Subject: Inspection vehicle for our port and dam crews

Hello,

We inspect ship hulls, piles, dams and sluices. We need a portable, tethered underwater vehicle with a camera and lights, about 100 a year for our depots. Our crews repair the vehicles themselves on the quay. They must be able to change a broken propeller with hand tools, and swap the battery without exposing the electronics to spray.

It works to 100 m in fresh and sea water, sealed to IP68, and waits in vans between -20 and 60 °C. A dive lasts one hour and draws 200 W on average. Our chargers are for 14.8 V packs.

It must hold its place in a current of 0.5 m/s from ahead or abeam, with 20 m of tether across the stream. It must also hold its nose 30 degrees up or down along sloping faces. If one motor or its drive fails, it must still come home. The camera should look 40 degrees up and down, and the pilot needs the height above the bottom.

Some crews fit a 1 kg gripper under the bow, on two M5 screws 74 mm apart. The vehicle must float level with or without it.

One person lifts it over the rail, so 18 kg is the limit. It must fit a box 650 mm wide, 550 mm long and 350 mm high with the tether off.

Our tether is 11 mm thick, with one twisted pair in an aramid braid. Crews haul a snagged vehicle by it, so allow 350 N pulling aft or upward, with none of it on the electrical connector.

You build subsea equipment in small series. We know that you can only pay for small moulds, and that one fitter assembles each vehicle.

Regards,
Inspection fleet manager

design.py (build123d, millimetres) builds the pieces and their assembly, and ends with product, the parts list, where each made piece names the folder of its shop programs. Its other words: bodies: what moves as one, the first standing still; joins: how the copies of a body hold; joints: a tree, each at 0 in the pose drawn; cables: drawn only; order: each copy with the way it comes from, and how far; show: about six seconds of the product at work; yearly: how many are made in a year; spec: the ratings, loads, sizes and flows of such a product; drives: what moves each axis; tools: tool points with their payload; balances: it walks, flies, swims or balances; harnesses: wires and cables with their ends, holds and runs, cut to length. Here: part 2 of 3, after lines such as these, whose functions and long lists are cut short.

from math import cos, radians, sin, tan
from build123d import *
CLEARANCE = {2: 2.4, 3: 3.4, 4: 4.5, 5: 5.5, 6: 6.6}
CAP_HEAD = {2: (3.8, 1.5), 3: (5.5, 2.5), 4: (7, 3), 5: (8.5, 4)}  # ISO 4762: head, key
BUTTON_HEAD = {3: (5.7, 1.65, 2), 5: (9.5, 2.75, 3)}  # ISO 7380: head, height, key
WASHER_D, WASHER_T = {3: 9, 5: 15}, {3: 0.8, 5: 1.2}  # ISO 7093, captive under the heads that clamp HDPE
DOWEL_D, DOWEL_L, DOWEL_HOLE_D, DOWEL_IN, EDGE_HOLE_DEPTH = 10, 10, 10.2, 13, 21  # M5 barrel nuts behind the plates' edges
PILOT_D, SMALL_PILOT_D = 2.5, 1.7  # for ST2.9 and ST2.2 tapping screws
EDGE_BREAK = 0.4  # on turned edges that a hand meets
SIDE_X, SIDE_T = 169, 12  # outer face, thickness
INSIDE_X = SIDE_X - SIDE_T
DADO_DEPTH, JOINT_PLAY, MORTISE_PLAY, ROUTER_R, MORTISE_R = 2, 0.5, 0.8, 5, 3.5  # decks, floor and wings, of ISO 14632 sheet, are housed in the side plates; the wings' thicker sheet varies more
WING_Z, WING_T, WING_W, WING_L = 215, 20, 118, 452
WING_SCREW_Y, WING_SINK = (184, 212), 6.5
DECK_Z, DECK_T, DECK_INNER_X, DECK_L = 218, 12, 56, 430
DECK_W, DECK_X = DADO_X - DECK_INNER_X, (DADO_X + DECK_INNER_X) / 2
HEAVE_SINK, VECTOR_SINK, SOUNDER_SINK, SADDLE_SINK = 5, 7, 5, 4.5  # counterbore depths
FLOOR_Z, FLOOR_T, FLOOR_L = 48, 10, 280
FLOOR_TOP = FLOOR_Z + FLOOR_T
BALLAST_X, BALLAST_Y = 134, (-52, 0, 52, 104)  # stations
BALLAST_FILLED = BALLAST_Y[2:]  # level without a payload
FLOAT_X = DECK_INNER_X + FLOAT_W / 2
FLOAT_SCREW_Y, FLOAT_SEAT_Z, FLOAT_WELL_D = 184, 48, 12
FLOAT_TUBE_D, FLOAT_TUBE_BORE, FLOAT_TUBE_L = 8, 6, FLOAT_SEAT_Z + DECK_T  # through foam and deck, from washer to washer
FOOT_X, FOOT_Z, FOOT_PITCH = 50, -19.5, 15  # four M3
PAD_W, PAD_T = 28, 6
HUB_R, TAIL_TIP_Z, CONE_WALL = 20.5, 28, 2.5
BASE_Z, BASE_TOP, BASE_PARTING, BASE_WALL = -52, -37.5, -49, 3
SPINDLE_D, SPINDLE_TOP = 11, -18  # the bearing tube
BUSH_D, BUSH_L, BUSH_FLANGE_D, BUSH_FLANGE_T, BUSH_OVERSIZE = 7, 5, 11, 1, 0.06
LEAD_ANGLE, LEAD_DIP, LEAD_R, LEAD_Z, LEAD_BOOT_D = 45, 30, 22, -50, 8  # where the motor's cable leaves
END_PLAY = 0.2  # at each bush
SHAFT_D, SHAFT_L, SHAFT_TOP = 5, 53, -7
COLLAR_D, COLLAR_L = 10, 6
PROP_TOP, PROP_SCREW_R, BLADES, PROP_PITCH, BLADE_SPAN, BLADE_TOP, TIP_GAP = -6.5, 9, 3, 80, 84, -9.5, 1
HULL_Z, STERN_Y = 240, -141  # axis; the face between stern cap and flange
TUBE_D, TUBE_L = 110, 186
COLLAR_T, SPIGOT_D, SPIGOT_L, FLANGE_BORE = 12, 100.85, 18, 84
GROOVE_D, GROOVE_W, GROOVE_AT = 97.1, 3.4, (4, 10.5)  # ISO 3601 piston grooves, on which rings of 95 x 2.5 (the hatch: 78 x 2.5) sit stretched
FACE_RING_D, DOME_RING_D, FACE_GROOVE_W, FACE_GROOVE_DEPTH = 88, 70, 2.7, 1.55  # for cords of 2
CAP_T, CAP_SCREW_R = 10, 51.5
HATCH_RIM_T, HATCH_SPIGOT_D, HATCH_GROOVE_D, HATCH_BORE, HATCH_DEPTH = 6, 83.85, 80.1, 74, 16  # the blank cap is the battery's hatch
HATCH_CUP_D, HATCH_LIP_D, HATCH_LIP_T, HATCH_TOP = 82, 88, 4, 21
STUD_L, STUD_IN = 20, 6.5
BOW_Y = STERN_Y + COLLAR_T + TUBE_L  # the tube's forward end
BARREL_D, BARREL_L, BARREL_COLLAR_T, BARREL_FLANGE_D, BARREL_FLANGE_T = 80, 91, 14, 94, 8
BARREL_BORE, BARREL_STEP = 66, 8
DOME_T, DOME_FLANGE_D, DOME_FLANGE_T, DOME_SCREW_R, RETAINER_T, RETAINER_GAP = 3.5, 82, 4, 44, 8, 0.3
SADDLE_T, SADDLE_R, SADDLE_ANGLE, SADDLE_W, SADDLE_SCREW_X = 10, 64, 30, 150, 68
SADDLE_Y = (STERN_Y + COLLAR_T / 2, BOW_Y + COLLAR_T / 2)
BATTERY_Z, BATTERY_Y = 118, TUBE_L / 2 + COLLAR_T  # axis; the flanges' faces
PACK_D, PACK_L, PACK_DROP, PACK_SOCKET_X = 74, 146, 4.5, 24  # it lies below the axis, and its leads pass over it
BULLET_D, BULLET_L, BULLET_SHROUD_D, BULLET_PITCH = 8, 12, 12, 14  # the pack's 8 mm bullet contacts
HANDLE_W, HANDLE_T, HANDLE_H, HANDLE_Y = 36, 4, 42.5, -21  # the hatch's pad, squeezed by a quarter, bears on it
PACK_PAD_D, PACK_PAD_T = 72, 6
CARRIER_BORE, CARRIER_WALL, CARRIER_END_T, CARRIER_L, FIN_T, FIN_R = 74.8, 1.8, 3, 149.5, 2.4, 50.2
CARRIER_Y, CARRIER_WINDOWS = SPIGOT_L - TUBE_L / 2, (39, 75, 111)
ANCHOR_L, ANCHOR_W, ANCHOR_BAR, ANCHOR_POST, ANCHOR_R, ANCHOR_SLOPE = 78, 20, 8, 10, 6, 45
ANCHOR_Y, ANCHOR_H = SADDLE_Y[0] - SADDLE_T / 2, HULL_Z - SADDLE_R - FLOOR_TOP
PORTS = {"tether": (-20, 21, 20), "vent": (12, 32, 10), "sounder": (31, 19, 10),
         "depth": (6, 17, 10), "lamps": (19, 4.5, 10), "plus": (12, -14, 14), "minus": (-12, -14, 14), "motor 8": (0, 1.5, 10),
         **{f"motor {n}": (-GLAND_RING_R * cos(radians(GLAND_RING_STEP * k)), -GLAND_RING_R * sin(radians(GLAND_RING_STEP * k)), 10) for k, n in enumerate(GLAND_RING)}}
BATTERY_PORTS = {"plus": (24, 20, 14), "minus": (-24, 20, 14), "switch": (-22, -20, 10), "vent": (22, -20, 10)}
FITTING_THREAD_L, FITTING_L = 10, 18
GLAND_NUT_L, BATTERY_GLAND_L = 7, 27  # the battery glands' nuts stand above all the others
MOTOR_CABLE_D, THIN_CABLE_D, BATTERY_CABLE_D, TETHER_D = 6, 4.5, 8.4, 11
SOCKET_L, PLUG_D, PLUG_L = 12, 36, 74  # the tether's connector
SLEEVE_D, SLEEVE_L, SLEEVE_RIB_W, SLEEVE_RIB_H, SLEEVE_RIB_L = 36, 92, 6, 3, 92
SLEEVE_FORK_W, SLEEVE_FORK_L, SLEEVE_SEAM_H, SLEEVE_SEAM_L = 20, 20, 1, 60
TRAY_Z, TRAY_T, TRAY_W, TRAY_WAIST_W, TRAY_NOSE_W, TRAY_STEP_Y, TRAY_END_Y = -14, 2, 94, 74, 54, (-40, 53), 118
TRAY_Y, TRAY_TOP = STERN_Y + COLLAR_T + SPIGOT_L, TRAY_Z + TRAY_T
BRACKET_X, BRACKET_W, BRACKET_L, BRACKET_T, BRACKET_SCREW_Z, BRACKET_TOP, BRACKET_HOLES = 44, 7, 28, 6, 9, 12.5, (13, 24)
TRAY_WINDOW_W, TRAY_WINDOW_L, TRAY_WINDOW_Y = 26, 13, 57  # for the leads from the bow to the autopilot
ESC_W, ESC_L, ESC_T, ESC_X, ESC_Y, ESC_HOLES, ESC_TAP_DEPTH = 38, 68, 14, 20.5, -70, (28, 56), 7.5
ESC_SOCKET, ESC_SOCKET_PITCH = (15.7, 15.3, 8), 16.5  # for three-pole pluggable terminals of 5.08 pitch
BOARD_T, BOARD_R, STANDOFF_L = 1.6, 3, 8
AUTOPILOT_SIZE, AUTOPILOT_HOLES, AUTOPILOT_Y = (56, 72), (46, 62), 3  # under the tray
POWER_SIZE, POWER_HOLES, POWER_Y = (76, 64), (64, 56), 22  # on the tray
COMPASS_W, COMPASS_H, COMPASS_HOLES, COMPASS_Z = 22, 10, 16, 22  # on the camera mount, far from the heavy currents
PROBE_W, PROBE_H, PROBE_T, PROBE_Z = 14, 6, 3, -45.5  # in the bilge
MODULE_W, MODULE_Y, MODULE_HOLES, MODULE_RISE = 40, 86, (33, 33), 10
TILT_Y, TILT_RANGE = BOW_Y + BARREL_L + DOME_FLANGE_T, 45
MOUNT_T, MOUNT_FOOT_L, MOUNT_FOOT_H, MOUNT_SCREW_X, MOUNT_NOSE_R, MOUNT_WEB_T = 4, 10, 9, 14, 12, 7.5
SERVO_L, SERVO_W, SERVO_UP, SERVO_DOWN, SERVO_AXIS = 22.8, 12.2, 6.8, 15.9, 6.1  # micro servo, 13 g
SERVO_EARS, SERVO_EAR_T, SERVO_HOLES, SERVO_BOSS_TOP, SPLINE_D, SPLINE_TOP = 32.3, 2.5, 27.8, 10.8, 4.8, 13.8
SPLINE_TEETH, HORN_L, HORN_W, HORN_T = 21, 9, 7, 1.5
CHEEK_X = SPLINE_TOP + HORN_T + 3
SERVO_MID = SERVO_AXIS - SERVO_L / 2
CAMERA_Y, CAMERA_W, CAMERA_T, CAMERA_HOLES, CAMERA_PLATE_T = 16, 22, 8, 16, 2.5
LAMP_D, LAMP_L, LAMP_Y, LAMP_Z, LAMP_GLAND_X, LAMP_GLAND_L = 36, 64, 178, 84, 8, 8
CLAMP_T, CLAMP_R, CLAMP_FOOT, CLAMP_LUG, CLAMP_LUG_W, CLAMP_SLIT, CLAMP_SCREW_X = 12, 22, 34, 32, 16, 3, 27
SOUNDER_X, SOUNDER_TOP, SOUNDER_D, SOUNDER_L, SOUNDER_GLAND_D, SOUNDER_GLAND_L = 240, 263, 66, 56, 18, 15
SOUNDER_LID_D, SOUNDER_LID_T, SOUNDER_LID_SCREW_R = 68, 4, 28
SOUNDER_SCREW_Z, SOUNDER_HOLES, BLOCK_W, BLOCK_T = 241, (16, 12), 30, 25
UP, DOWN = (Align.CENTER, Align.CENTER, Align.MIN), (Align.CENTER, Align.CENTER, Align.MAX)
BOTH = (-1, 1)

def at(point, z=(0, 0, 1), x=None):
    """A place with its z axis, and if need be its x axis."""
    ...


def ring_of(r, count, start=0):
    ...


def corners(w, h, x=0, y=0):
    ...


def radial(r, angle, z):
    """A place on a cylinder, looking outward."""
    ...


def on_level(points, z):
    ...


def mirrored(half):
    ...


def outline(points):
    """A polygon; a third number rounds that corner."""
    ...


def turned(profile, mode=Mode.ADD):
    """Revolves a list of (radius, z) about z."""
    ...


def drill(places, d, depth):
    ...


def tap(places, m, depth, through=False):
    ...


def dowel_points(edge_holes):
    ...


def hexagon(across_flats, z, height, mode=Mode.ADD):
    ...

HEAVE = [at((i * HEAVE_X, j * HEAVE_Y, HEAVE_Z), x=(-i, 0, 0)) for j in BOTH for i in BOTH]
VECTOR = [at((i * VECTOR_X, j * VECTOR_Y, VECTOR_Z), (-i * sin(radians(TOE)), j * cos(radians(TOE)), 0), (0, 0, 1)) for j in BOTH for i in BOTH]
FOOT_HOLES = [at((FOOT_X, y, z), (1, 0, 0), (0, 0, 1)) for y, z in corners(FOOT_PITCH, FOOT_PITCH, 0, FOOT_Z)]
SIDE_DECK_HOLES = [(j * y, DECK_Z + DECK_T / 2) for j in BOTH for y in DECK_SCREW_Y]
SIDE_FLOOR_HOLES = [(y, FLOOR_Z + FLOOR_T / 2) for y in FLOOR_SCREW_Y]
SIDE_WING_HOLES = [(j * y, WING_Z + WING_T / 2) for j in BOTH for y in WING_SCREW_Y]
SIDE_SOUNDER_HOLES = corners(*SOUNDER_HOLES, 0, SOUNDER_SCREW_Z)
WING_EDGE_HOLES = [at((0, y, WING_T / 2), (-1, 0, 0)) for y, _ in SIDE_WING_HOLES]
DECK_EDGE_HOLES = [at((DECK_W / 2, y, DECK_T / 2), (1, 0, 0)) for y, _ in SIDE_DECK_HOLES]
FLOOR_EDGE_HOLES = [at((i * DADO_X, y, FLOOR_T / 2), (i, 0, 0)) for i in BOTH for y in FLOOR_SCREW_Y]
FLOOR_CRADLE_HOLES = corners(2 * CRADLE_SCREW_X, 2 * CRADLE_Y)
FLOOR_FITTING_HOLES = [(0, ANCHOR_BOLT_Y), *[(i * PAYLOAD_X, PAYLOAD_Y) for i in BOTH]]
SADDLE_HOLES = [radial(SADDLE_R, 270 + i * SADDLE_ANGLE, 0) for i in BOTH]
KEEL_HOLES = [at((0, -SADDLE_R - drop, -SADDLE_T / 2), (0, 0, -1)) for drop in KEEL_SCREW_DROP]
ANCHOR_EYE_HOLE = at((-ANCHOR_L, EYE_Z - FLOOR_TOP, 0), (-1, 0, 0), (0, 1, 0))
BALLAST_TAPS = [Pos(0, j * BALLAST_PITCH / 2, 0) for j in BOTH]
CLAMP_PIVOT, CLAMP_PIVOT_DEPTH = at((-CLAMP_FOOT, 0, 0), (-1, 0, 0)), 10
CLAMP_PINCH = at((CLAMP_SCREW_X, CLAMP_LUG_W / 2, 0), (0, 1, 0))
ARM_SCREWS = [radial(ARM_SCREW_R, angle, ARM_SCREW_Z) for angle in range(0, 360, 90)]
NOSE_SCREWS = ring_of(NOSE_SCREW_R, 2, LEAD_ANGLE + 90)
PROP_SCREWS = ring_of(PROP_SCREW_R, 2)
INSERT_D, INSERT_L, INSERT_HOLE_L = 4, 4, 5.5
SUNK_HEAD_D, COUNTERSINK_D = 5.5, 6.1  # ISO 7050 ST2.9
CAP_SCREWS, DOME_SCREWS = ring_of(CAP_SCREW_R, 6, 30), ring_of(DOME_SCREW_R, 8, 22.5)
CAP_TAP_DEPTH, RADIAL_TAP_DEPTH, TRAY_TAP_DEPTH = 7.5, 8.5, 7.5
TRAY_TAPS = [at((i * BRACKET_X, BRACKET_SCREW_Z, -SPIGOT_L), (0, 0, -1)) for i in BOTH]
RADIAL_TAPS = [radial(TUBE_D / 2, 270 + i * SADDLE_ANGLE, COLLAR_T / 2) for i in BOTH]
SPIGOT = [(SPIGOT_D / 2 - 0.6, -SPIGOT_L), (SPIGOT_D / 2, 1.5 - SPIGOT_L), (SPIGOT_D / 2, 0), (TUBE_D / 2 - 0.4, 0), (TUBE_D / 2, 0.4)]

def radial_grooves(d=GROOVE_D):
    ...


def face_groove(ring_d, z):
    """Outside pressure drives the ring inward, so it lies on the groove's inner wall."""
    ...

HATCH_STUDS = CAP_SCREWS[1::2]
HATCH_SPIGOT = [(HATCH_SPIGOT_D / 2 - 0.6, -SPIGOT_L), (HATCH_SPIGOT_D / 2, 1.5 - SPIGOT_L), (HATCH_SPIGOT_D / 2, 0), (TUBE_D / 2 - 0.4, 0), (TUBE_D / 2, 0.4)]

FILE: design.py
HATCH_LIP = [(HATCH_LIP_D / 2 - 1, HATCH_TOP), (HATCH_LIP_D / 2, HATCH_TOP - 1), (HATCH_LIP_D / 2, HATCH_TOP - HATCH_LIP_T)]
HATCH_RECESS = [(HATCH_BORE / 2 + 2.5, -SPIGOT_L), (HATCH_BORE / 2, 4 - SPIGOT_L), (HATCH_BORE / 2, HATCH_DEPTH)]


def make_blank_cap():
    """The battery's hatch: a plug with two radial rings, a recess for the pack's plugs and a lip to pull it by."""
    with BuildPart() as hatch:
        turned([*HATCH_SPIGOT, (TUBE_D / 2, HATCH_RIM_T), (HATCH_CUP_D / 2, HATCH_RIM_T), (HATCH_CUP_D / 2, HATCH_TOP - HATCH_LIP_T), *reversed(HATCH_LIP),
                (0, HATCH_TOP), (0, HATCH_DEPTH), *reversed(HATCH_RECESS)])
        radial_grooves(HATCH_GROOVE_D)
        drill(on_level(HATCH_STUDS, HATCH_RIM_T), CLEARANCE[3], HATCH_RIM_T)
    return hatch.part


def broken(d, z, way, inside=False):
    """The chamfer between an end face at z, which looks that way, and a diameter: from the face to the diameter."""
    return [(d / 2 + (EDGE_BREAK if inside else -EDGE_BREAK), z), (d / 2, z - way * EDGE_BREAK)]


BARREL_NECK_Z = BARREL_L - BARREL_FLANGE_T
BARREL_RIM, BARREL_COLLAR = broken(BARREL_FLANGE_D, BARREL_L, 1), broken(TUBE_D, BARREL_COLLAR_T, 1)
BARREL_MOUTH, BARREL_WIDE_MOUTH = broken(BARREL_BORE, BARREL_L, 1, inside=True), broken(FLANGE_BORE, -SPIGOT_L, -1, inside=True)


def make_camera_barrel():
    with BuildPart() as barrel:
        turned([*reversed(BARREL_WIDE_MOUTH), *SPIGOT, *reversed(BARREL_COLLAR), (BARREL_D / 2, BARREL_COLLAR_T), (BARREL_D / 2, BARREL_NECK_Z), *broken(BARREL_FLANGE_D, BARREL_NECK_Z, -1),
                *reversed(BARREL_RIM), *BARREL_MOUTH, (BARREL_BORE / 2, BARREL_STEP + 1.5), (BARREL_BORE / 2 + 1.5, BARREL_STEP), (FLANGE_BORE / 2, BARREL_STEP)])
        radial_grooves()
        face_groove(DOME_RING_D, BARREL_L)
        tap(on_level(DOME_SCREWS, BARREL_L), 3, BARREL_FLANGE_T, through=True)
        tap(RADIAL_TAPS, 4, RADIAL_TAP_DEPTH)
    return barrel.part


def make_dome():
    with BuildPart() as dome:
        with Locations((0, 0, DOME_FLANGE_T)):
            Sphere(BARREL_BORE / 2 + DOME_T)
            Sphere(BARREL_BORE / 2, mode=Mode.SUBTRACT)
        split(bisect_by=Plane.XY.offset(DOME_FLANGE_T))
        turned([(BARREL_BORE / 2, 0), (DOME_FLANGE_D / 2, 0), (DOME_FLANGE_D / 2, DOME_FLANGE_T), (BARREL_BORE / 2, DOME_FLANGE_T)])
    return dome.part


RETAINER_D = BARREL_BORE + 2 * DOME_T + 1  # the opening round the dome
RETAINER_BORE = [*broken(DOME_FLANGE_D + 0.5, RETAINER_GAP, -1, inside=True), (DOME_FLANGE_D / 2 + 0.25, DOME_FLANGE_T), *broken(RETAINER_D, DOME_FLANGE_T, -1, inside=True)]
RETAINER_MOUTH, RETAINER_HEEL = broken(RETAINER_D, RETAINER_T, 1, inside=True), broken(BARREL_FLANGE_D, RETAINER_GAP, -1)


def make_dome_ring():
    with BuildPart() as ring:
        turned([*RETAINER_BORE, *reversed(RETAINER_MOUTH), *broken(BARREL_FLANGE_D, RETAINER_T, 1), *reversed(RETAINER_HEEL)])
        drill(on_level(DOME_SCREWS, RETAINER_T), CLEARANCE[3], RETAINER_T)
    return ring.part


CARRIER_SCREWS = [(i * BRACKET_X, BRACKET_SCREW_Z) for i in BOTH]


def make_battery_carrier():
    """A sleeve that stays in the tube on three fins, its floor flush with the bow flange's bore. The pack slides in against its end wall. z points to the bow."""
    bore, outside = CARRIER_BORE / 2, CARRIER_BORE / 2 + CARRIER_WALL
    with BuildPart() as carrier:
        with BuildSketch():
            with PolarLocations(FIN_R / 2, 3, 30):
                Rectangle(FIN_R, FIN_T)
        extrude(amount=CARRIER_L)
        chamfer([e for e in carrier.edges().group_by(Axis.Z)[-1] if e.length < 2 * FIN_T], 2)
        with BuildSketch():
            with Locations((0, BRACKET_SCREW_Z)):
                SlotCenterToCenter(2 * BRACKET_X, 9)
        extrude(amount=CARRIER_END_T)
        with Locations((0, -PACK_DROP, 0)):
            Cylinder(outside, CARRIER_L, align=UP)
            Hole(bore - 10)
            with Locations((0, 0, CARRIER_L)):
                Cylinder(bore, CARRIER_L - CARRIER_END_T, align=DOWN, mode=Mode.SUBTRACT)
                Cone(bore, bore + 1, 4, align=DOWN, mode=Mode.SUBTRACT)
        with BuildSketch(Plane.YZ):
            with Locations(*[(-PACK_DROP, z) for z in CARRIER_WINDOWS]):
                add(outline([(0, -16), (13, 0), (0, 16), (-13, 0)]))
        extrude(amount=outside, both=True, mode=Mode.SUBTRACT)
        drill(on_level(CARRIER_SCREWS, CARRIER_END_T), CLEARANCE[3] + 0.2, CARRIER_END_T)
    return carrier.part


# ================================================================ inside the hull
ESC_SCREWS = [p for i in BOTH for p in corners(*ESC_HOLES, i * ESC_X, ESC_Y)]
POWER_SCREWS, AUTOPILOT_SCREWS, MODULE_SCREWS = corners(*POWER_HOLES, 0, POWER_Y), corners(*AUTOPILOT_HOLES, 0, AUTOPILOT_Y), corners(*MODULE_HOLES, 0, MODULE_Y)
MOUNT_SCREWS = [(i * MOUNT_SCREW_X, TRAY_END_Y - MOUNT_FOOT_L / 2) for i in BOTH]
BRACKET_SCREWS = [(i * BRACKET_X, TRAY_Y + y) for i in BOTH for y in BRACKET_HOLES]
BRACKET_HOLE, BRACKET_TAPS = at((0, BRACKET_SCREW_Z, 0), (-1, 0, 0)), [at((x, TRAY_TOP, 0), (0, -1, 0)) for x in BRACKET_HOLES]


def tray_plan():
    (stern, bow), wide, waist, nose = TRAY_STEP_Y, TRAY_W / 2, TRAY_WAIST_W / 2, TRAY_NOSE_W / 2
    with BuildSketch() as plan:
        add(outline(mirrored([(wide, TRAY_Y + 4, 2), (wide, stern, 5), (waist, stern + wide - waist, 5), (waist, bow, 5), (nose, bow + waist - nose, 5), (nose, TRAY_END_Y, 2)])))
        with Locations((0, TRAY_WINDOW_Y)):
            RectangleRounded(TRAY_WINDOW_W, TRAY_WINDOW_L, 4, mode=Mode.SUBTRACT)
        with Locations(*BRACKET_SCREWS, *ESC_SCREWS, *POWER_SCREWS, *AUTOPILOT_SCREWS, *MODULE_SCREWS, *MOUNT_SCREWS):
            Circle(CLEARANCE[3] / 2, mode=Mode.SUBTRACT)
    return plan.sketch


def make_tray():
    with BuildPart() as tray:
        extrude(Plane.XY.offset(TRAY_Z) * tray_plan(), TRAY_T)
    return tray.part


def make_tray_bracket():
    """Carries the tray from the stern flange while the tube is off, and leads its heat there. x points to the bow, y up."""
    instep = TRAY_TOP + BRACKET_T
    with BuildPart() as bracket:
        extrude(outline([(0, TRAY_TOP, 0.5), (BRACKET_L, TRAY_TOP, 0.5), (BRACKET_L, instep, 1), (BRACKET_T, instep, 4), (BRACKET_T, BRACKET_TOP, 0.5), (0, BRACKET_TOP, 0.5)]), BRACKET_W / 2, both=True)
        drill([BRACKET_HOLE], CLEARANCE[3], BRACKET_T)
        tap(BRACKET_TAPS, 3, BRACKET_T, through=True)
    return bracket.part


def bare_board(size, holes):
    with BuildPart() as board:
        with BuildSketch():
            RectangleRounded(*size, BOARD_R)
            with Locations(*corners(*holes)):
                Circle(1.6, mode=Mode.SUBTRACT)
        extrude(amount=BOARD_T)
    return board.part


def make_power_board():
    return bare_board(POWER_SIZE, POWER_HOLES)


def make_autopilot_board():
    return bare_board(AUTOPILOT_SIZE, AUTOPILOT_HOLES)


ESC_SOCKET_Y = [ESC_SOCKET_PITCH * (k - 1.5) for k in range(4)]


def make_speed_controller():
    """Four channels in one aluminium case: coded motor sockets on top, supply and signal leads forward, tapped feet below."""
    with BuildPart() as case:
        with BuildSketch():
            RectangleRounded(ESC_W, ESC_L, 1)
        extrude(amount=ESC_T)
        with Locations(*[(0, y, ESC_T) for y in ESC_SOCKET_Y]):
            Box(*ESC_SOCKET, align=DOWN, mode=Mode.SUBTRACT)
        with Locations(*[(i * ESC_HOLES[0] / 2, 0, ESC_T) for i in BOTH]):
            with GridLocations(4, 0, 2, 1):
                Box(2, ESC_L, 3, mode=Mode.SUBTRACT)  # between the fins
        drill([at((x, y, 0), (0, 0, -1)) for x, y in corners(*ESC_HOLES)], 3, ESC_TAP_DEPTH)
    return case.part


def module(blocks):
    """A bought board with its chips and sockets, each (x, y, width, length, height)."""
    with BuildPart() as board:
        with BuildSketch():
            RectangleRounded(MODULE_W, MODULE_W, 3)
            with Locations(*corners(*MODULE_HOLES)):
                Circle(1.6, mode=Mode.SUBTRACT)
        extrude(amount=BOARD_T)
        for x, y, *size in blocks:
            with Locations((x, y, BOARD_T)):
                Box(*size, align=UP)
    return board.part


def make_video_computer():
    return module([(0, 0, 14, 14, 2), (0, -17.5, 9, 5, 4.4), (-6, 17.5, 9, 5, 4.4), (17, 0, 5, 20, MODULE_RISE)])  # the tall header carries the modem


def make_tether_modem():
    return module([(2, 4, 16, 16, 2), (-12, 4, 8, 10, 5), (8, -17, 8, 6, 5)])


COMPASS_SCREWS = [(i * COMPASS_HOLES / 2, 0) for i in BOTH]


def make_compass():
    with BuildPart() as board:
        with BuildSketch():
            RectangleRounded(COMPASS_W, COMPASS_H, 2)
            with Locations(*COMPASS_SCREWS):
                Circle(CLEARANCE[2] / 2, mode=Mode.SUBTRACT)
        extrude(amount=BOARD_T)
        with Locations((0, -2, BOARD_T)):
            Box(3, 3, 1, align=UP)
    return board.part


def make_camera_mount():
    """Its disc steadies the tray's nose in the barrel; its web carries the servo. Origin on the tilt axis."""
    back = TRAY_END_Y - TILT_Y
    with BuildPart() as mount:
        with BuildSketch(Plane.XZ.offset(-back)):
            Circle(BARREL_BORE / 2 - 0.3)
            with Locations(*[(i * 17, 6) for i in BOTH]):
                RectangleRounded(18, 16, 4, mode=Mode.SUBTRACT)
            with Locations(*[(x, COMPASS_Z) for x, _ in COMPASS_SCREWS]):
                Circle(SMALL_PILOT_D / 2, mode=Mode.SUBTRACT)
        extrude(amount=-MOUNT_T)
        chamfer(mount.faces().sort_by(Axis.Y)[-1].outer_wire().edges(), 1)
        with Locations((0, back - MOUNT_FOOT_L / 2, TRAY_TOP)):
            Box(2 * MOUNT_SCREW_X + 10, MOUNT_FOOT_L, MOUNT_FOOT_H, align=UP)
        with BuildSketch(Plane.YZ):
            Circle(MOUNT_NOSE_R)
            Rectangle(-back, 2 * MOUNT_NOSE_R, align=(Align.MAX, Align.CENTER))
            with Locations((SERVO_MID, 0)):
                Rectangle(SERVO_L + 0.5, SERVO_W + 0.5, mode=Mode.SUBTRACT)
                with GridLocations(SERVO_HOLES, 0, 2, 1):
                    Circle(SMALL_PILOT_D / 2, mode=Mode.SUBTRACT)
        extrude(amount=-MOUNT_WEB_T)
        drill([Pos(x, y - TILT_Y, TRAY_TOP + MOUNT_FOOT_H) for x, y in MOUNT_SCREWS], PILOT_D - 0.2, MOUNT_FOOT_H)
    return mount.part


def horn_outline(play=0):
    with BuildSketch() as arm:
        with Locations((HORN_L / 2, 0)):
            SlotCenterToCenter(HORN_L, HORN_W + 2 * play)
    return arm.sketch


def make_servo_horn():
    with BuildPart() as horn:
        extrude(Plane.XY.offset(SPLINE_TOP) * horn_outline(), HORN_T)
        with BuildSketch(Plane.XY.offset(SPLINE_TOP)):
            Circle(HORN_W / 2)
            Circle(SPLINE_D / 2 + 0.02, mode=Mode.SUBTRACT)
            with PolarLocations(SPLINE_D / 2, SPLINE_TEETH):
                Rectangle(0.44, 0.28)
        extrude(amount=-2.4)
        drill([Pos(0, 0, SPLINE_TOP + HORN_T)], CLEARANCE[2], HORN_T)
    return horn.part


def make_camera_cradle():
    """An angle from the servo's horn to the back of the camera; the horn's arm lies in its pocket. Origin on the tilt axis."""
    with BuildPart() as cradle:
        with BuildSketch(Plane.YZ.offset(SPLINE_TOP)):
            Circle(6)
            add(outline([(0, -6), (CAMERA_Y - CAMERA_PLATE_T, -CAMERA_W / 2), (CAMERA_Y, -CAMERA_W / 2), (CAMERA_Y, CAMERA_W / 2), (CAMERA_Y - CAMERA_PLATE_T, CAMERA_W / 2), (0, 6)]))
        extrude(amount=CHEEK_X - SPLINE_TOP)
        with Locations((-CAMERA_W / 2, CAMERA_Y, 0)):
            Box(CAMERA_W / 2 + CHEEK_X, CAMERA_PLATE_T, CAMERA_W, align=(Align.MIN, Align.MAX, Align.CENTER))
        extrude(Plane.YZ.offset(SPLINE_TOP) * horn_outline(0.2), HORN_T, mode=Mode.SUBTRACT)
        drill([at((CHEEK_X, 0, 0), (1, 0, 0))], CLEARANCE[2], CHEEK_X - SPLINE_TOP)
        drill([at((0, CAMERA_Y, i * CAMERA_HOLES / 2), (0, 1, 0)) for i in BOTH], CLEARANCE[2], CAMERA_PLATE_T)
    return cradle.part


def make_camera():
    with BuildPart() as camera:
        with BuildSketch():
            RectangleRounded(CAMERA_W, CAMERA_W, 2)
        extrude(amount=CAMERA_T)
        turned([(0, CAMERA_T), (7, CAMERA_T), (7, CAMERA_T + 6), (5.5, CAMERA_T + 6), (4, CAMERA_T + 5), (0, CAMERA_T + 5.5)])
        drill([at((0, i * CAMERA_HOLES / 2, 0), (0, 0, -1)) for i in BOTH], 2, 5)
    return camera.part


def make_servo_case():
    with BuildPart() as case:
        with Locations((SERVO_MID, 0, -SERVO_DOWN)):
            Box(SERVO_L, SERVO_W, SERVO_UP + SERVO_DOWN, align=UP)
        with BuildSketch():
            with Locations((SERVO_MID, 0)):
                RectangleRounded(SERVO_EARS, SERVO_W, 2)
                with GridLocations(SERVO_HOLES, 0, 2, 1):
                    Circle(1.15, mode=Mode.SUBTRACT)
        extrude(amount=SERVO_EAR_T)
        Cylinder(5.8, SERVO_BOSS_TOP, align=UP)
        drill([Pos(0, 0, SERVO_BOSS_TOP)], SPLINE_D + 0.4, 2)
    return case.part


def make_servo_output():
    with BuildPart() as output:
        with Locations((0, 0, SPLINE_TOP)):
            Cylinder(SPLINE_D / 2, SPLINE_TOP - SERVO_BOSS_TOP + 2, align=DOWN)
            with PolarLocations(SPLINE_D / 2, SPLINE_TEETH):
                Box(0.5, 0.3, 2.6, align=DOWN, mode=Mode.SUBTRACT)
        drill([Pos(0, 0, SPLINE_TOP)], 2, 4.2)
    return output.part


def make_leak_probe():
    with BuildPart() as probe:
        Box(PROBE_W, PROBE_H, PROBE_T, align=DOWN)
    return probe.part


def make_battery_pack():
    """Origin in its bow face, which carries the sockets, the main fuse and a handle."""
    with BuildPart() as pack:
        turned([(0, -PACK_L), (PACK_D / 2, -PACK_L, 5), (PACK_D / 2, 0, 1), (0, 0)])
        drill([Pos(BULLET_PITCH / 2, 0)], BULLET_D, BULLET_L)  # plus is a socket and minus a sunk pin, so that they can't be swapped
        with Locations((-BULLET_PITCH / 2, 0)):
            Cylinder(BULLET_SHROUD_D / 2, BULLET_L, align=DOWN, mode=Mode.SUBTRACT)
            Cylinder(BULLET_D / 2, BULLET_L, align=DOWN)
        with Locations((PACK_SOCKET_X, 0)):
            Box(6.1, 4.8, 9, mode=Mode.SUBTRACT)  # JST PH socket
        with Locations((-PACK_SOCKET_X, 0)):
            Box(8.9, 29.2, 21.6, align=UP)  # MAXI blade fuse
        with BuildSketch(Plane.XZ.offset(-HANDLE_Y)):
            add(outline(mirrored([(HANDLE_W / 2, 0), (HANDLE_W / 2, HANDLE_H, 5)])))
            add(outline(mirrored([(HANDLE_W / 2 - HANDLE_T, 0), (HANDLE_W / 2 - HANDLE_T, HANDLE_H - HANDLE_T, 2)])), mode=Mode.SUBTRACT)
        extrude(amount=HANDLE_T, both=True)
    return pack.part


def make_battery_pad():
    with BuildPart() as pad:
        Cylinder(PACK_PAD_D / 2, PACK_PAD_T, align=DOWN)
    return pad.part


# ================================================================ bought fittings
def fitting_body(m):
    """Threaded stem, and a collar with the groove of its face ring."""
    collar = {10: 8, 14: 10, 20: 16}[m]
    turned([(0, -FITTING_THREAD_L), (m / 2, -FITTING_THREAD_L), (m / 2, 0), (m / 2 + 0.5, 0), (m / 2 + 0.5, 1.2), (m / 2 + 2.4, 1.2), (m / 2 + 2.4, 0), (collar, 0), (collar, 3), (0, 3)])


def penetrator(m, cable_d, nut_flats, length=FITTING_L):
    """A socket drives the body in while it is empty; the smaller nut above it takes an open spanner once the cable is in."""
    with BuildPart() as gland:
        fitting_body(m)
        hexagon(m + 3, 3, 7)
        Cylinder(nut_flats / 2 - 0.5, length, align=UP)
        hexagon(nut_flats, length - GLAND_NUT_L, GLAND_NUT_L)
        Hole(cable_d / 2)
    return gland.part


def make_motor_penetrator():
    return penetrator(10, MOTOR_CABLE_D, 11)


def make_small_penetrator():
    return penetrator(10, THIN_CABLE_D, 10)


def make_battery_penetrator():
    return penetrator(14, BATTERY_CABLE_D, 14, BATTERY_GLAND_L)


def make_vent_plug():
    with BuildPart() as plug:
        fitting_body(10)
        turned([(0, 3), (7, 3), (7, 10, 1), (0, 10)])
        hexagon(4, 10, -4, Mode.SUBTRACT)
    return plug.part


def make_depth_sensor():
    with BuildPart() as sensor:
        fitting_body(10)
        hexagon(13, 3, 6)
        drill([Pos(0, 0, 9)], 4, 2)
    return sensor.part


def make_main_switch():
    with BuildPart() as switch:
        fitting_body(10)
        hexagon(13, 3, 6)
        turned([(0, 9), (7, 9), (7, FITTING_L, 1), (0, FITTING_L)])
    return switch.part


def make_tether_socket():
    with BuildPart() as socket:
        fitting_body(20)
        hexagon(27, 3, SOCKET_L - 3)
        Cylinder(12, SOCKET_L + 16, align=UP)  # M24 x 1.5 for the locking sleeve
        turned([(10.5, 0), (12.4, 0), (12.4, 1.2), (10.5, 1.2)], Mode.SUBTRACT)
    return socket.part


def make_tether_plug():
    """Locking sleeve, rubber body and tapered boot."""
    r = PLUG_D / 2
    with BuildPart() as plug:
        turned([(12, 0), (r - 1, 0), (r - 1, 11), (r - 2, 11), (r - 2, 12.5), (r, 12.5, 1), (r, 42, 2), (13, 42), (13, 56, 4), (TETHER_D / 2 + 1.5, PLUG_L), (0, PLUG_L), (0, 17), (12, 17)])
    return plug.part

def make_tether_sleeve():
    with BuildPart() as sleeve:
        turned([(0, 0), (TETHER_D / 2 + 3, 0), (SLEEVE_D / 2, 16, 8), (SLEEVE_D / 2, SLEEVE_L - 8, 8), (SLEEVE_FORK_W / 2 + 1, SLEEVE_L), (0, SLEEVE_L)])
        with BuildSketch(Plane.XZ):  # a rib on each side, over the lanyard's strands; they run on past the body, beside the tether
            with Locations((0, SLEEVE_L + SLEEVE_FORK_L)):
                RectangleRounded(SLEEVE_D + 2 * SLEEVE_RIB_H, SLEEVE_RIB_L, 12, align=(Align.CENTER, Align.MAX))
                Rectangle(SLEEVE_FORK_W, 2 * SLEEVE_FORK_L, mode=Mode.SUBTRACT)
        extrude(amount=SLEEVE_RIB_W / 2, both=True)
        with BuildSketch(Plane.YZ):  # a low ridge on each face
            with Locations((0, SLEEVE_L / 2 + 4)):
                RectangleRounded(SLEEVE_D + 2 * SLEEVE_SEAM_H, SLEEVE_SEAM_L, 6)
        extrude(amount=SLEEVE_RIB_W / 4, both=True)
    return sleeve.part


def make_echo_sounder():
    """Its transducer looks down through the wing's window. Origin in its top face."""
    pad = at((-SOUNDER_D / 2 - 1, 0, SOUNDER_SCREW_Z - SOUNDER_TOP), (-1, 0, 0), (0, 1, 0))
    with BuildPart() as sounder:
        turned([(0, -SOUNDER_L), (SOUNDER_D / 2, -SOUNDER_L, 4), (SOUNDER_D / 2, -SOUNDER_LID_T), (SOUNDER_LID_D / 2, -SOUNDER_LID_T), (SOUNDER_LID_D / 2, 0, 1),
                (SOUNDER_GLAND_D / 2 + 3, 0), (SOUNDER_GLAND_D / 2 + 3, 2), (SOUNDER_GLAND_D / 2, 2), (SOUNDER_GLAND_D / 2, SOUNDER_GLAND_L, 2), (0, SOUNDER_GLAND_L)])
        with Locations(*on_level(ring_of(SOUNDER_LID_SCREW_R, 4, 45), -3.2)):  # the lid's sunk screws
            Cylinder(3.25, 3.2, align=UP, mode=Mode.SUBTRACT)
            add(make_cap_screw(3, 4))
        with Locations(pad):
            Box(BLOCK_W, BLOCK_T, 8, align=DOWN)
        drill([pad * p for p in on_level(corners(*SOUNDER_HOLES), 0)], 4, 8)
    return sounder.part


def make_lamp():
    r, end = LAMP_D / 2, LAMP_L / 2
    with BuildPart() as lamp:
        turned([(0, -end), (r, -end, 3), (r, end - 12), (r + 1.5, end - 11), (r + 1.5, end, 1), (r - 3, end), (r - 3, end - 4), (0, end - 4)])
        with Locations(*[(i * LAMP_GLAND_X, 0, -end) for i in BOTH]):
            Cylinder(5, LAMP_GLAND_L, align=DOWN)
    return lamp.part


def make_lamp_window():
    with BuildPart() as window:
        with Locations((0, 0, LAMP_L / 2 - 4)):
            Cylinder(LAMP_D / 2 - 3, 3, align=UP)
    return window.part


# ================================================================ standard parts
def make_cap_screw(m, length):
    head, key = CAP_HEAD[m]
    with BuildPart() as screw:
        turned([(0, -length), (m / 2, -length), (m / 2, 0), (head / 2, 0), (head / 2, 0.9 * m), (head / 2 - 0.1 * m, m), (0, m)])
        hexagon(key, m, -0.55 * m, Mode.SUBTRACT)
    return screw.part


def make_button_screw(m, length):
    head, height, key = BUTTON_HEAD[m]
    with BuildPart() as screw:
        turned([(0, -length), (m / 2, -length), (m / 2, 0), (head / 2, 0), (head / 2, 0.15 * height), (0.41 * head, 0.58 * height), (0.21 * head, height), (0, height)])
        hexagon(key, height, -0.4 * m, Mode.SUBTRACT)
    return screw.part


def make_washer_screw(m, length):
    """An M5 button screw or an M3 cap screw with its captive washer. Origin under the washer."""
    with BuildPart() as screw:
        with Locations((0, 0, WASHER_T[m])):
            add(make_button_screw(m, length) if m == 5 else make_cap_screw(m, length))
        Cylinder(WASHER_D[m] / 2, WASHER_T[m], align=UP)
    return screw.part


def make_barrel_nut():
    with BuildPart() as nut:
        Cylinder(DOWEL_D / 2, DOWEL_L)
        chamfer(nut.edges().filter_by(GeomType.CIRCLE), 0.5)
        Cylinder(2.5, 2 * DOWEL_D, rotation=(0, 90, 0), mode=Mode.SUBTRACT)
        with Locations((0, 0, DOWEL_L / 2)):
            Box(DOWEL_D, 1.5, 2.4, mode=Mode.SUBTRACT)
    return nut.part


def make_knurled_nut():
    with BuildPart() as nut:  # DIN 466 M3
        turned([(1.5, 0), (3, 0), (3, 3.9), (6, 3.9), (6, 6.9), (1.5, 6.9)])
    return nut.part


def make_tapping_screw(d, length):
    with BuildPart() as screw:
        turned([(0, -length), (0.1 * d, -length), (d / 2, 0.8 * d - length), (d / 2, 0), (0.95 * d, 0), (0.95 * d, 0.48 * d), (0.62 * d, 0.83 * d), (0, 0.83 * d)])
        with Locations(*[Location((0, 0, 0.83 * d), angle) for angle in (0, 90)]):
            Box(d, 0.22 * d, 0.45 * d, align=DOWN, mode=Mode.SUBTRACT)
    return screw.part


def make_sunk_screw():
    with BuildPart() as screw:
        turned([(0, -9.5), (0.3, -9.5), (1.45, -7.5), (1.45, 1.45 - SUNK_HEAD_D / 2), (SUNK_HEAD_D / 2, 0), (0, 0)])
        with Locations(Rot(0, 0, 0), Rot(0, 0, 90)):
            Box(2.8, 0.6, 1, align=DOWN, mode=Mode.SUBTRACT)
    return screw.part


def make_set_screw(length):
    with BuildPart() as screw:
        turned([(0, -length), (1.1, -length), (1.5, 0.4 - length), (1.5, 0), (0, 0)])
        hexagon(1.5, 0, -1.2, Mode.SUBTRACT)
    return screw.part


def make_lock_nut(m, across_flats, thread_l, height):
    with BuildPart() as nut:
        hexagon(across_flats, 0, thread_l)
        Cylinder(0.46 * across_flats, height, align=UP)
        Hole(m / 2)
    return nut.part


def make_washer(bore, outside, thickness):
    with BuildPart() as washer:
        Cylinder(outside / 2, thickness, align=UP)
        Hole(bore / 2)
    return washer.part


def make_insert():
    with BuildPart() as insert:
        Cylinder(INSERT_D / 2, INSERT_L, align=DOWN)
        Hole(1.5)
    return insert.part


def make_o_ring(bore, cord):
    with BuildPart() as ring:
        Torus((bore + cord) / 2, cord / 2)
    return ring.part


def make_standoff(length):
    with BuildPart() as standoff:
        hexagon(5.5, 0, length)
        Cylinder(1.5, 6, align=DOWN)
        drill([Pos(0, 0, length)], 3, 6)
    return standoff.part


EYE_SHANK_L, EYE_CENTRE = 20, 18


def make_eye_bolt():
    with BuildPart() as bolt:
        turned([(0, -EYE_SHANK_L), (3, -EYE_SHANK_L), (3, 0), (10, 0), (10, 2.7), (3, 6), (0, 6)])
        with Locations(at((0, 0, EYE_CENTRE + 0.5), (0, 1, 0))):
            Torus(14, 4)
    return bolt.part


# ================================================================ where the copies stand
AFT, FORE, PORT, STARBOARD, ABOVE, BELOW = (0, -1, 0), (0, 1, 0), (-1, 0, 0), (1, 0, 0), (0, 0, 1), (0, 0, -1)
FLIP = Rot(180, 0, 0)
HANDS = [Rot(0, 0, 180), Rot(0, 0, 0)]  # port, starboard


def facing(way, y, z):
    """A place on a housing's axis, with its y up."""
    return at((0, y, z), way, (-way[1], 0, 0))


def lifted(places, z):
    return [p * Pos(0, 0, z) for p in places]


def dowels(plates, edge_holes, thickness):
    return each(plates, on_level(dowel_points(edge_holes), thickness / 2))


def each(outer, inner):
    return [a * b for a in outer for b in inner]


# Thrusters 1 to 4 lift, 5 to 8 drive and steer; in each set: port stern, starboard stern, port bow, starboard bow
THRUSTERS = HEAVE + VECTOR
THRUSTER_NAMES = [f"{side} {end} {kind}" for kind in ("heave", "vector") for end in ("stern", "bow") for side in ("port", "starboard")]
MOTORS = [t * Rot(0, 0, turn) for t, turn in zip(THRUSTERS, (0, 270, 270, 0, 180, 90, 90, 180))]  # each cable leaves toward midships
RIGHT_HANDED, LEFT_HANDED = (0, 3, 5, 6), (1, 2, 4, 7)
COLLARS = [m * Rot(0, 0, LEAD_ANGLE + 180) * Pos(0, 0, BASE_Z - BUSH_FLANGE_T - END_PLAY) for m in MOTORS]

SIDES = [h * at((SIDE_X, 0, 0), PORT, AFT) for h in HANDS]
WINGS = [h * Pos(SIDE_X, 0, WING_Z) for h in HANDS]
FLOOR = Pos(0, 0, FLOOR_Z)
DECKS = [h * Pos(DECK_X, 0, DECK_Z) for h in HANDS]
FLOATS = [h * Pos(FLOAT_X, 0, DECK_Z + DECK_T) for h in HANDS]
FLOAT_SEATS = each(FLOATS, [Pos(0, j * FLOAT_SCREW_Y, FLOAT_SEAT_Z) for j in BOTH])
FLOAT_FEET = lifted([seat * FLIP for seat in FLOAT_SEATS], FLOAT_TUBE_L)
ANCHOR = at((0, ANCHOR_Y, FLOOR_TOP), STARBOARD, FORE)
EYE = ANCHOR * ANCHOR_EYE_HOLE
WEIGHTS = [Pos(i * BALLAST_X, y, FLOOR_Z) for y in BALLAST_FILLED for i in BOTH]
CLAMPS = [at((i * (INSIDE_X - CLAMP_FOOT), LAMP_Y, LAMP_Z), (0, -i, 0), (-i, 0, 0)) for i in BOTH]
LAMPS = [at(c.position, FORE, STARBOARD) for c in CLAMPS]

STERN, BOW = facing(AFT, STERN_Y + COLLAR_T, HULL_Z), facing(FORE, BOW_Y, HULL_Z)
FLANGES = [STERN, facing(AFT, -TUBE_L / 2, BATTERY_Z), facing(FORE, TUBE_L / 2, BATTERY_Z)]
CAPS = lifted(FLANGES, COLLAR_T)
RING_SEATS = [Pos(0, 0, -z - GROOVE_W / 2) for z in GROOVE_AT]
DOME = BOW * Pos(0, 0, BARREL_L)
SADDLES, CRADLES = lifted([STERN, BOW], COLLAR_T / 2), lifted(FLANGES[1:], COLLAR_T / 2)
HULL_PORT = {name: CAPS[0] * Pos(x, y, CAP_T) for name, (x, y, _) in PORTS.items()}
BATTERY_PORT = {name: CAPS[1] * Pos(x, y, CAP_T) for name, (x, y, _) in BATTERY_PORTS.items()}
M10_PORTS = [HULL_PORT[n] for n in PORTS if PORTS[n][2] == 10] + [BATTERY_PORT["switch"], BATTERY_PORT["vent"]]
POLES = ("plus", "minus")
POWER_PORTS = [ports[pole] for ports in (HULL_PORT, BATTERY_PORT) for pole in POLES]
CARRIER = facing(FORE, CARRIER_Y, BATTERY_Z)
PACK = CARRIER * Pos(0, -PACK_DROP, CARRIER_END_T + PACK_L)
PLUG = HULL_PORT["tether"] * Pos(0, 0, SOCKET_L)
SLEEVE = at((68, -244, 71.7), (0.17, -0.77, -0.62), (0.77, 0.17, 0))

HULL = Pos(0, 0, HULL_Z)
ON_TRAY, UNDER_TRAY = HULL * Pos(0, 0, TRAY_TOP), HULL * Pos(0, 0, TRAY_Z) * Rot(0, 180, 0)
ESCS = [ON_TRAY * Pos(i * ESC_X, ESC_Y, 0) for i in BOTH]
POWER, AUTOPILOT = ON_TRAY * Pos(0, POWER_Y, STANDOFF_L), UNDER_TRAY * Pos(0, AUTOPILOT_Y, STANDOFF_L)
COMPUTER = ON_TRAY * Pos(0, MODULE_Y, STANDOFF_L)
MODEM = COMPUTER * Pos(0, 0, BOARD_T + MODULE_RISE)
PROBE = STERN * Pos(0, PROBE_Z, -SPIGOT_L)
COMPASS = facing(AFT, TRAY_END_Y, HULL_Z + COMPASS_Z)
TILT = HULL * Pos(0, TILT_Y, 0)
SERVO = TILT * at((0, 0, 0), STARBOARD, FORE)

PLACES = {
    "Side plate": SIDES,
    "Guard wing": WINGS,
    "Deck": DECKS,
    "Floor plate": [FLOOR],
    "Float": FLOATS,
    "Stern saddle": SADDLES[:1],
    "Hull saddle": SADDLES[1:],
    "Battery cradle": CRADLES,
    "Trim weight": WEIGHTS,
    "Thruster pad": each(VECTOR, [at((FOOT_X, 0, FOOT_Z), STARBOARD, ABOVE)]),
    "Barrel nut": dowels(DECKS, DECK_EDGE_HOLES, DECK_T) + dowels(WINGS, WING_EDGE_HOLES, WING_T) + dowels([FLOOR], FLOOR_EDGE_HOLES, FLOOR_T),
    "Frame screw": each(SIDES, [p * FLIP for p in on_level(SIDE_DECK_HOLES + SIDE_FLOOR_HOLES, 0)]),
    "Floor screw": [p * FLIP for p in on_level(FLOOR_CRADLE_HOLES + FLOOR_FITTING_HOLES[:1], FLOOR_Z)],
    "Wing screw": each(SIDES, on_level(SIDE_WING_HOLES, SIDE_T - WING_SINK)),
    "Deck screw": on_level([(i * SADDLE_SCREW_X, y) for i in BOTH for y in SADDLE_Y], DECK_Z + DECK_T - SADDLE_SINK),
    "Saddle screw": each(SADDLES + CRADLES, SADDLE_HOLES),
    "Weight screw": lifted(each(WEIGHTS, BALLAST_TAPS), FLOOR_T),
    "Float tube": FLOAT_SEATS,
    "Float washer": FLOAT_SEATS,
    "Float screw": lifted(FLOAT_SEATS, 1),
    "Deck washer": FLOAT_FEET,
    "Float nut": lifted(FLOAT_FEET, WASHER_T[5]),
    "Tether anchor": [ANCHOR],
    "Anchor screw": each(SADDLES[:1], KEEL_HOLES),
    "Eye bolt": [EYE],
    "Eye washer": lifted([EYE * FLIP], ANCHOR_BAR),
    "Eye nut": lifted([EYE * FLIP], ANCHOR_BAR + 1.6),
    "Duct": THRUSTERS,
    "Foot insert": each(THRUSTERS, FOOT_HOLES),
    "Motor base": MOTORS,
    "Nose cone": MOTORS,
    "Stator": MOTORS,
    "Bush": each(MOTORS, [Pos(0, 0, SPINDLE_TOP), Pos(0, 0, BASE_Z) * FLIP]),
    "Magnet ring": THRUSTERS,
    "Rotor disc": THRUSTERS,
    "Rotor shaft": lifted(THRUSTERS, SHAFT_TOP),
    "Shaft collar": COLLARS,
    "Collar screw": each(COLLARS, [radial(SHAFT_D / 2 + 3, 0, -COLLAR_L / 2)]),
    "Right hand propeller": [THRUSTERS[k] for k in RIGHT_HANDED],
    "Left hand propeller": [THRUSTERS[k] for k in LEFT_HANDED],
    "Hub screw": each(THRUSTERS, on_level(PROP_SCREWS, PROP_TOP)),
    "Arm screw": lifted(each(THRUSTERS, ARM_SCREWS), (SUNK_HEAD_D - COUNTERSINK_D) / 2),
    "Nose screw": each(MOTORS, [p * FLIP for p in on_level(NOSE_SCREWS, BASE_Z - CONE_WALL)]),
    "Heave foot screw": lifted(each(HEAVE, FOOT_HOLES), SIDE_T - HEAVE_SINK),
    "Vector foot screw": lifted(each(VECTOR, FOOT_HOLES), PAD_T + DECK_T - VECTOR_SINK),
    "Housing tube": [facing(FORE, BOW_Y - TUBE_L / 2, HULL_Z), facing(FORE, 0, BATTERY_Z)],
    "Sealing flange": FLANGES,
    "Stern cap": CAPS[:1],
    "Battery cap": CAPS[1:2],
    "Blank cap": CAPS[2:],
    "Camera barrel": [BOW],
    "Dome": [DOME],
    "Dome ring": [DOME],
    "Radial O-ring": each(FLANGES + [BOW], RING_SEATS),
    "Hatch O-ring": each(CAPS[2:], RING_SEATS),
    "Cap O-ring": lifted(CAPS[:2], 1 - FACE_GROOVE_DEPTH),
    "Dome O-ring": lifted([DOME], 1 - FACE_GROOVE_DEPTH),
    "Cap screw": each(CAPS[:2], on_level(CAP_SCREWS, CAP_T)),
    "Hatch stud": each(CAPS[2:], on_level(HATCH_STUDS, STUD_L - STUD_IN)),
    "Hatch nut": each(CAPS[2:], on_level(HATCH_STUDS, HATCH_RIM_T)),
    "Dome screw": each([DOME], on_level(DOME_SCREWS, RETAINER_T)),
    "Motor penetrator": [HULL_PORT[f"motor {k + 1}"] for k in range(len(THRUSTERS))],
    "Small penetrator": [HULL_PORT["lamps"], HULL_PORT["sounder"]],
    "Battery penetrator": POWER_PORTS,
    "Vent plug": [HULL_PORT["vent"]],
    "Battery vent": [BATTERY_PORT["vent"]],
    "Depth sensor": [HULL_PORT["depth"]],
    "Main switch": [BATTERY_PORT["switch"]],
    "Port O-ring": lifted(M10_PORTS, 0.45),
    "Power port O-ring": lifted(POWER_PORTS, 0.45),
    "Socket O-ring": lifted([HULL_PORT["tether"]], 0.45),
    "Tether socket": [HULL_PORT["tether"]],
    "Tether plug": [PLUG],
    "Tether sleeve": [SLEEVE],
    "Battery carrier": [CARRIER],
    "Carrier screw": each([CARRIER], on_level(CARRIER_SCREWS, CARRIER_END_T)),
    "Battery pack": [PACK],
    "Battery pad": lifted(CAPS[2:], HATCH_DEPTH),
    "Tray": [HULL],
    "Tray bracket": [at((i * BRACKET_X, TRAY_Y, HULL_Z), STARBOARD, FORE) for i in BOTH],
    "Bracket screw": each([UNDER_TRAY], on_level(BRACKET_SCREWS, 0)),
    "Tray screw": lifted(each([STERN], TRAY_TAPS), BRACKET_T),
    "Speed controller": ESCS,
    "Controller screw": each([UNDER_TRAY], on_level(ESC_SCREWS, 0)),
    "Board standoff": each([ON_TRAY], on_level(POWER_SCREWS + MODULE_SCREWS, 0)) + each([UNDER_TRAY], on_level(AUTOPILOT_SCREWS, 0)),
    "Tray nut": each([UNDER_TRAY], on_level(POWER_SCREWS + MODULE_SCREWS, 0)) + each([ON_TRAY], on_level(AUTOPILOT_SCREWS, 0)),
    "Modem standoff": each([COMPUTER], on_level(corners(*MODULE_HOLES), BOARD_T)),
    "Autopilot board": [AUTOPILOT],
    "Power board": [POWER],
    "Video computer": [COMPUTER],
    "Tether modem": [MODEM],
    "Board screw": [board * p for board, holes in ((AUTOPILOT, AUTOPILOT_HOLES), (MODEM, MODULE_HOLES), (POWER, POWER_HOLES)) for p in on_level(corners(*holes), BOARD_T)],
    "Leak probe": [PROBE],
    "Camera mount": [TILT],
    "Mount screw": each([UNDER_TRAY], on_level(MOUNT_SCREWS, 0)),
    "Compass": [COMPASS],
    "Compass screw": each([COMPASS], on_level(COMPASS_SCREWS, BOARD_T)),
    "Servo case": [SERVO],
    "Servo output": [SERVO],
    "Servo screw": [SERVO * Pos(SERVO_MID + i * SERVO_HOLES / 2, 0, SERVO_EAR_T) for i in BOTH],
    "Camera cradle": [TILT],
    "Camera": [facing(FORE, TILT_Y + CAMERA_Y, HULL_Z)],
    "Camera screw": [TILT * at((0, CAMERA_Y - CAMERA_PLATE_T, i * CAMERA_HOLES / 2), AFT) for i in BOTH],
    "Servo horn": [SERVO],
    "Horn screw": lifted([SERVO], CHEEK_X),
    "Lamp clamp": CLAMPS,
    "Lamp": LAMPS,
    "Lamp window": LAMPS,
    "Pinch screw": each(CLAMPS, [CLAMP_PINCH]),
    "Lamp screw": lifted(each(CLAMPS, [CLAMP_PIVOT]), SIDE_T),
    "Sounder block": [Pos(SIDE_X, 0, SOUNDER_SCREW_Z)],
    "Echo sounder": [Pos(SOUNDER_X, 0, SOUNDER_TOP)],
    "Sounder screw": each(SIDES[1:], on_level(SIDE_SOUNDER_HOLES, SIDE_T - SOUNDER_SINK)),
}


def copies(name, shape):
    return [place * shape for place in PLACES[name]]


def names(piece, first=1, last=None):
    return [f"{piece}-{n}" for n in range(first, (last or len(PLACES[piece])) + 1)]


def lot(piece, k, count):
    """The k-th set of so many copies."""
    return names(piece, k * count + 1, (k + 1) * count)


def place_of(copy):
    piece, _, number = copy.rpartition("-")
    return PLACES[piece][int(number) - 1]


def point(place, x=0, y=0, z=0):
    return [round(v, 3) for v in (place * Pos(x, y, z)).position]


def axis(place, sign=1):
    return [round(sign * v, 6) for v in place.z_axis.direction]


def propeller_of(k):
    return f"Right hand propeller-{RIGHT_HANDED.index(k) + 1}" if k in RIGHT_HANDED else f"Left hand propeller-{LEFT_HANDED.index(k) + 1}"


# ================================================================ order of assembly
def put(what, way=None, travel=40):
    step = {"put": [what] if isinstance(what, str) else what}
    return {**step, "from": list(way), "travel": travel} if way else step


def drive_in(screws, travel=30):
    """Steps for pieces that go in along their own axis; those that point the same way share a step."""
    ways = {}
    for screw in screws:
        ways.setdefault(tuple(axis(place_of(screw))), []).append(screw)
    return [put(some, way, travel) for way, some in ways.items()]


def group(name, *steps):
    return {"group": name, "steps": list(steps)}


def thruster_steps(k):
    n, tail, nose = k + 1, axis(THRUSTERS[k]), axis(THRUSTERS[k], -1)
    return [group(f"rotor {n}", put(f"Rotor disc-{n}"), put(f"Rotor shaft-{n}", nose), put(f"Magnet ring-{n}", nose, 60)),
            group(f"motor {n}", put(f"Motor base-{n}"), put(f"Stator-{n}", tail, 50), *drive_in(lot("Bush", k, 2)), put(f"@rotor {n}", tail, 60), put(f"Shaft collar-{n}", nose), *drive_in([f"Collar screw-{n}"], 10),
                  put(propeller_of(k), tail), *drive_in(lot("Hub screw", k, 2)), put(f"Nose cone-{n}", nose), *drive_in(lot("Nose screw", k, 2), 40)),
            group(f"thruster {n}", put(f"Duct-{n}"), *drive_in(lot("Foot insert", k, 4)), put(f"@motor {n}", nose, 70), *drive_in(lot("Arm screw", k, 4)))]


def deck_steps(k):
    steps = [put(f"Deck-{k + 1}")]
    for t in (k, k + 2):
        steps += [put(f"Thruster pad-{t + 1}", BELOW), put(f"@thruster {t + 5}", BELOW), *drive_in(lot("Vector foot screw", t, 4))]
    return group(f"deck {k + 1}", *steps)


def side_steps(k):
    n, outboard, inboard = k + 1, (PORT, STARBOARD)[k], (STARBOARD, PORT)[k]
    return group(f"side {n}", put(f"Side plate-{n}"), put(f"Guard wing-{n}", outboard), *drive_in(lot("Barrel nut", k + 2, 4)), *drive_in(lot("Wing screw", k, 4), 40),
                 put(f"Lamp clamp-{n}", inboard), *drive_in([f"Lamp screw-{n}"]), put([f"Lamp-{n}", f"Lamp window-{n}"], FORE, 70), *drive_in([f"Pinch screw-{n}"]))


ORDER = [
    *[step for k in range(len(THRUSTERS)) for step in thruster_steps(k)],
    group("camera", put("Camera cradle-1"), put("Camera-1", FORE), *drive_in(names("Camera screw"))),
    group("tilt unit", put("Camera mount-1"), put(["Servo case-1", "Servo output-1"], STARBOARD), *drive_in(names("Servo screw")), put("Servo horn-1", STARBOARD),
          put("@camera", STARBOARD), *drive_in(["Horn screw-1"]), put("Compass-1", AFT), *drive_in(names("Compass screw"))),
    group("tray", put("Tray-1"), put(names("Tray bracket"), ABOVE), *drive_in(names("Bracket screw")), *drive_in(names("Board standoff")), *drive_in(names("Tray nut")),
          put("Autopilot board-1", BELOW), put("Video computer-1", ABOVE), *drive_in(names("Modem standoff")), put("Tether modem-1", ABOVE), put("Power board-1", ABOVE), *drive_in(names("Board screw")),
          {"put": names("Speed controller"), "path": [[0, -15, 0], [0, 0, 60]]}, *drive_in(names("Controller screw")),  # they slide their leads into the terminal blocks
          put("@tilt unit", ABOVE, 60), *drive_in(names("Mount screw"))),
    group("stern cap", put("Stern cap-1"), put(names("Port O-ring", 1, 12) + names("Power port O-ring", 1, 2) + ["Socket O-ring-1"], AFT),
          *[put(fitting, AFT) for fitting in ["Tether socket-1", *names("Battery penetrator", 1, 2), "Depth sensor-1", *reversed(names("Motor penetrator")), *names("Small penetrator")]]),
    group("camera barrel", put("Camera barrel-1"), put(lot("Radial O-ring", 3, 2), AFT), put("Dome O-ring-1", FORE), put("Dome-1", FORE), put("Dome ring-1", FORE, 50), *drive_in(names("Dome screw"))),
    *[group(f"flange {k + 1}", put(f"Sealing flange-{k + 1}"), put(lot("Radial O-ring", k, 2), axis(flange, -1)), put(on_face, axis(flange)))
      for k, (flange, on_face) in enumerate(zip(FLANGES, [*names("Cap O-ring"), names("Hatch stud")]))],
    group("stern unit", put("@flange 1"), put("Leak probe-1", FORE), put("@tray", FORE), *drive_in(names("Tray screw"), 16), put("@stern cap", AFT), *drive_in(lot("Cap screw", 0, 6))),
    group("battery cap", put("Battery cap-1"), put(names("Port O-ring", 13) + names("Power port O-ring", 3), AFT), put([*names("Battery penetrator", 3), "Main switch-1", "Battery vent-1"], AFT)),
    group("hatch", put("Blank cap-1"), put(names("Hatch O-ring"), AFT), put("Battery pad-1", AFT, 50)),
    group("battery housing", put("@flange 2"), put("Battery carrier-1", FORE), *drive_in(names("Carrier screw"), 160), put("@battery cap", AFT), *drive_in(lot("Cap screw", 1, 6)),
          put("Housing tube-2", FORE, 200), put("@flange 3", FORE), put(names("Battery cradle"), BELOW), *drive_in(names("Saddle screw", 5))),
    group("floor", put("Floor plate-1"), *drive_in(names("Barrel nut", 17)), put(names("Trim weight"), BELOW), *drive_in(names("Weight screw")), put("@battery housing", ABOVE), *drive_in(names("Floor screw", 1, 4))),
    group("anchor", put("Tether anchor-1"), *drive_in(["Eye bolt-1", "Eye washer-1"]), *drive_in(["Eye nut-1"]), put("Stern saddle-1", FORE), *drive_in(names("Anchor screw"))),
    *[group(f"float {k + 1}", put(f"Float-{k + 1}"), put(lot("Float tube", k, 2), BELOW, 60)) for k in range(2)],
    *[deck_steps(k) for k in range(2)],
    *[side_steps(k) for k in range(2)],
    # The frame is finished first; the wired stern unit is then laid in its saddle, and the bow saddle guides the tube over it
    put("@deck 1"), put("@anchor", STARBOARD), put("Hull saddle-1", STARBOARD), *drive_in(names("Deck screw", 1, 2)), put("@deck 2", STARBOARD, 80), *drive_in(names("Deck screw", 3)),
    *drive_in(names("Barrel nut", 1, 8)),
    put("@side 1", PORT, 80), *drive_in(names("Frame screw", 1, 4), 32),
    {"put": ["@floor"], "path": [[DADO_DEPTH + 0.5, 0, 0], [0, 0, -180]]}, *drive_in(names("Frame screw", 5, 7), 32),
    put("@side 2", STARBOARD, 80), *drive_in(names("Frame screw", 8), 32), *drive_in(["Floor screw-5"]),
    *[step for k in range(len(HEAVE)) for step in (put(f"@thruster {k + 1}", ABOVE, 100), *drive_in(lot("Heave foot screw", k, 4)))],
    put("Sounder block-1", ABOVE, 80), put("Echo sounder-1", ABOVE, 100), *drive_in(names("Sounder screw"), 60),
    put("@stern unit", ABOVE, 120), *drive_in(names("Saddle screw", 1, 2)),
    put("Housing tube-1", FORE, 370), put("@camera barrel", FORE, 200), *drive_in(names("Saddle screw", 3, 4)), put("Vent plug-1", AFT),
    put("Battery pack-1", FORE, 220), put("@hatch", FORE, 60), *drive_in(names("Hatch nut")),
    *[put(f"@float {k + 1}", ABOVE, 90) for k in range(2)], *drive_in(names("Float washer")), *drive_in(names("Float screw"), 90),
    *[{"put": [copy for copy in names(piece) if j * place_of(copy).position.Y > 0], "path": [[0, 0, -12], [0, 80 * j, 0]]} for piece in ("Deck washer", "Float nut") for j in BOTH],
    put("Tether plug-1", AFT), put("Tether sleeve-1", AFT),
]
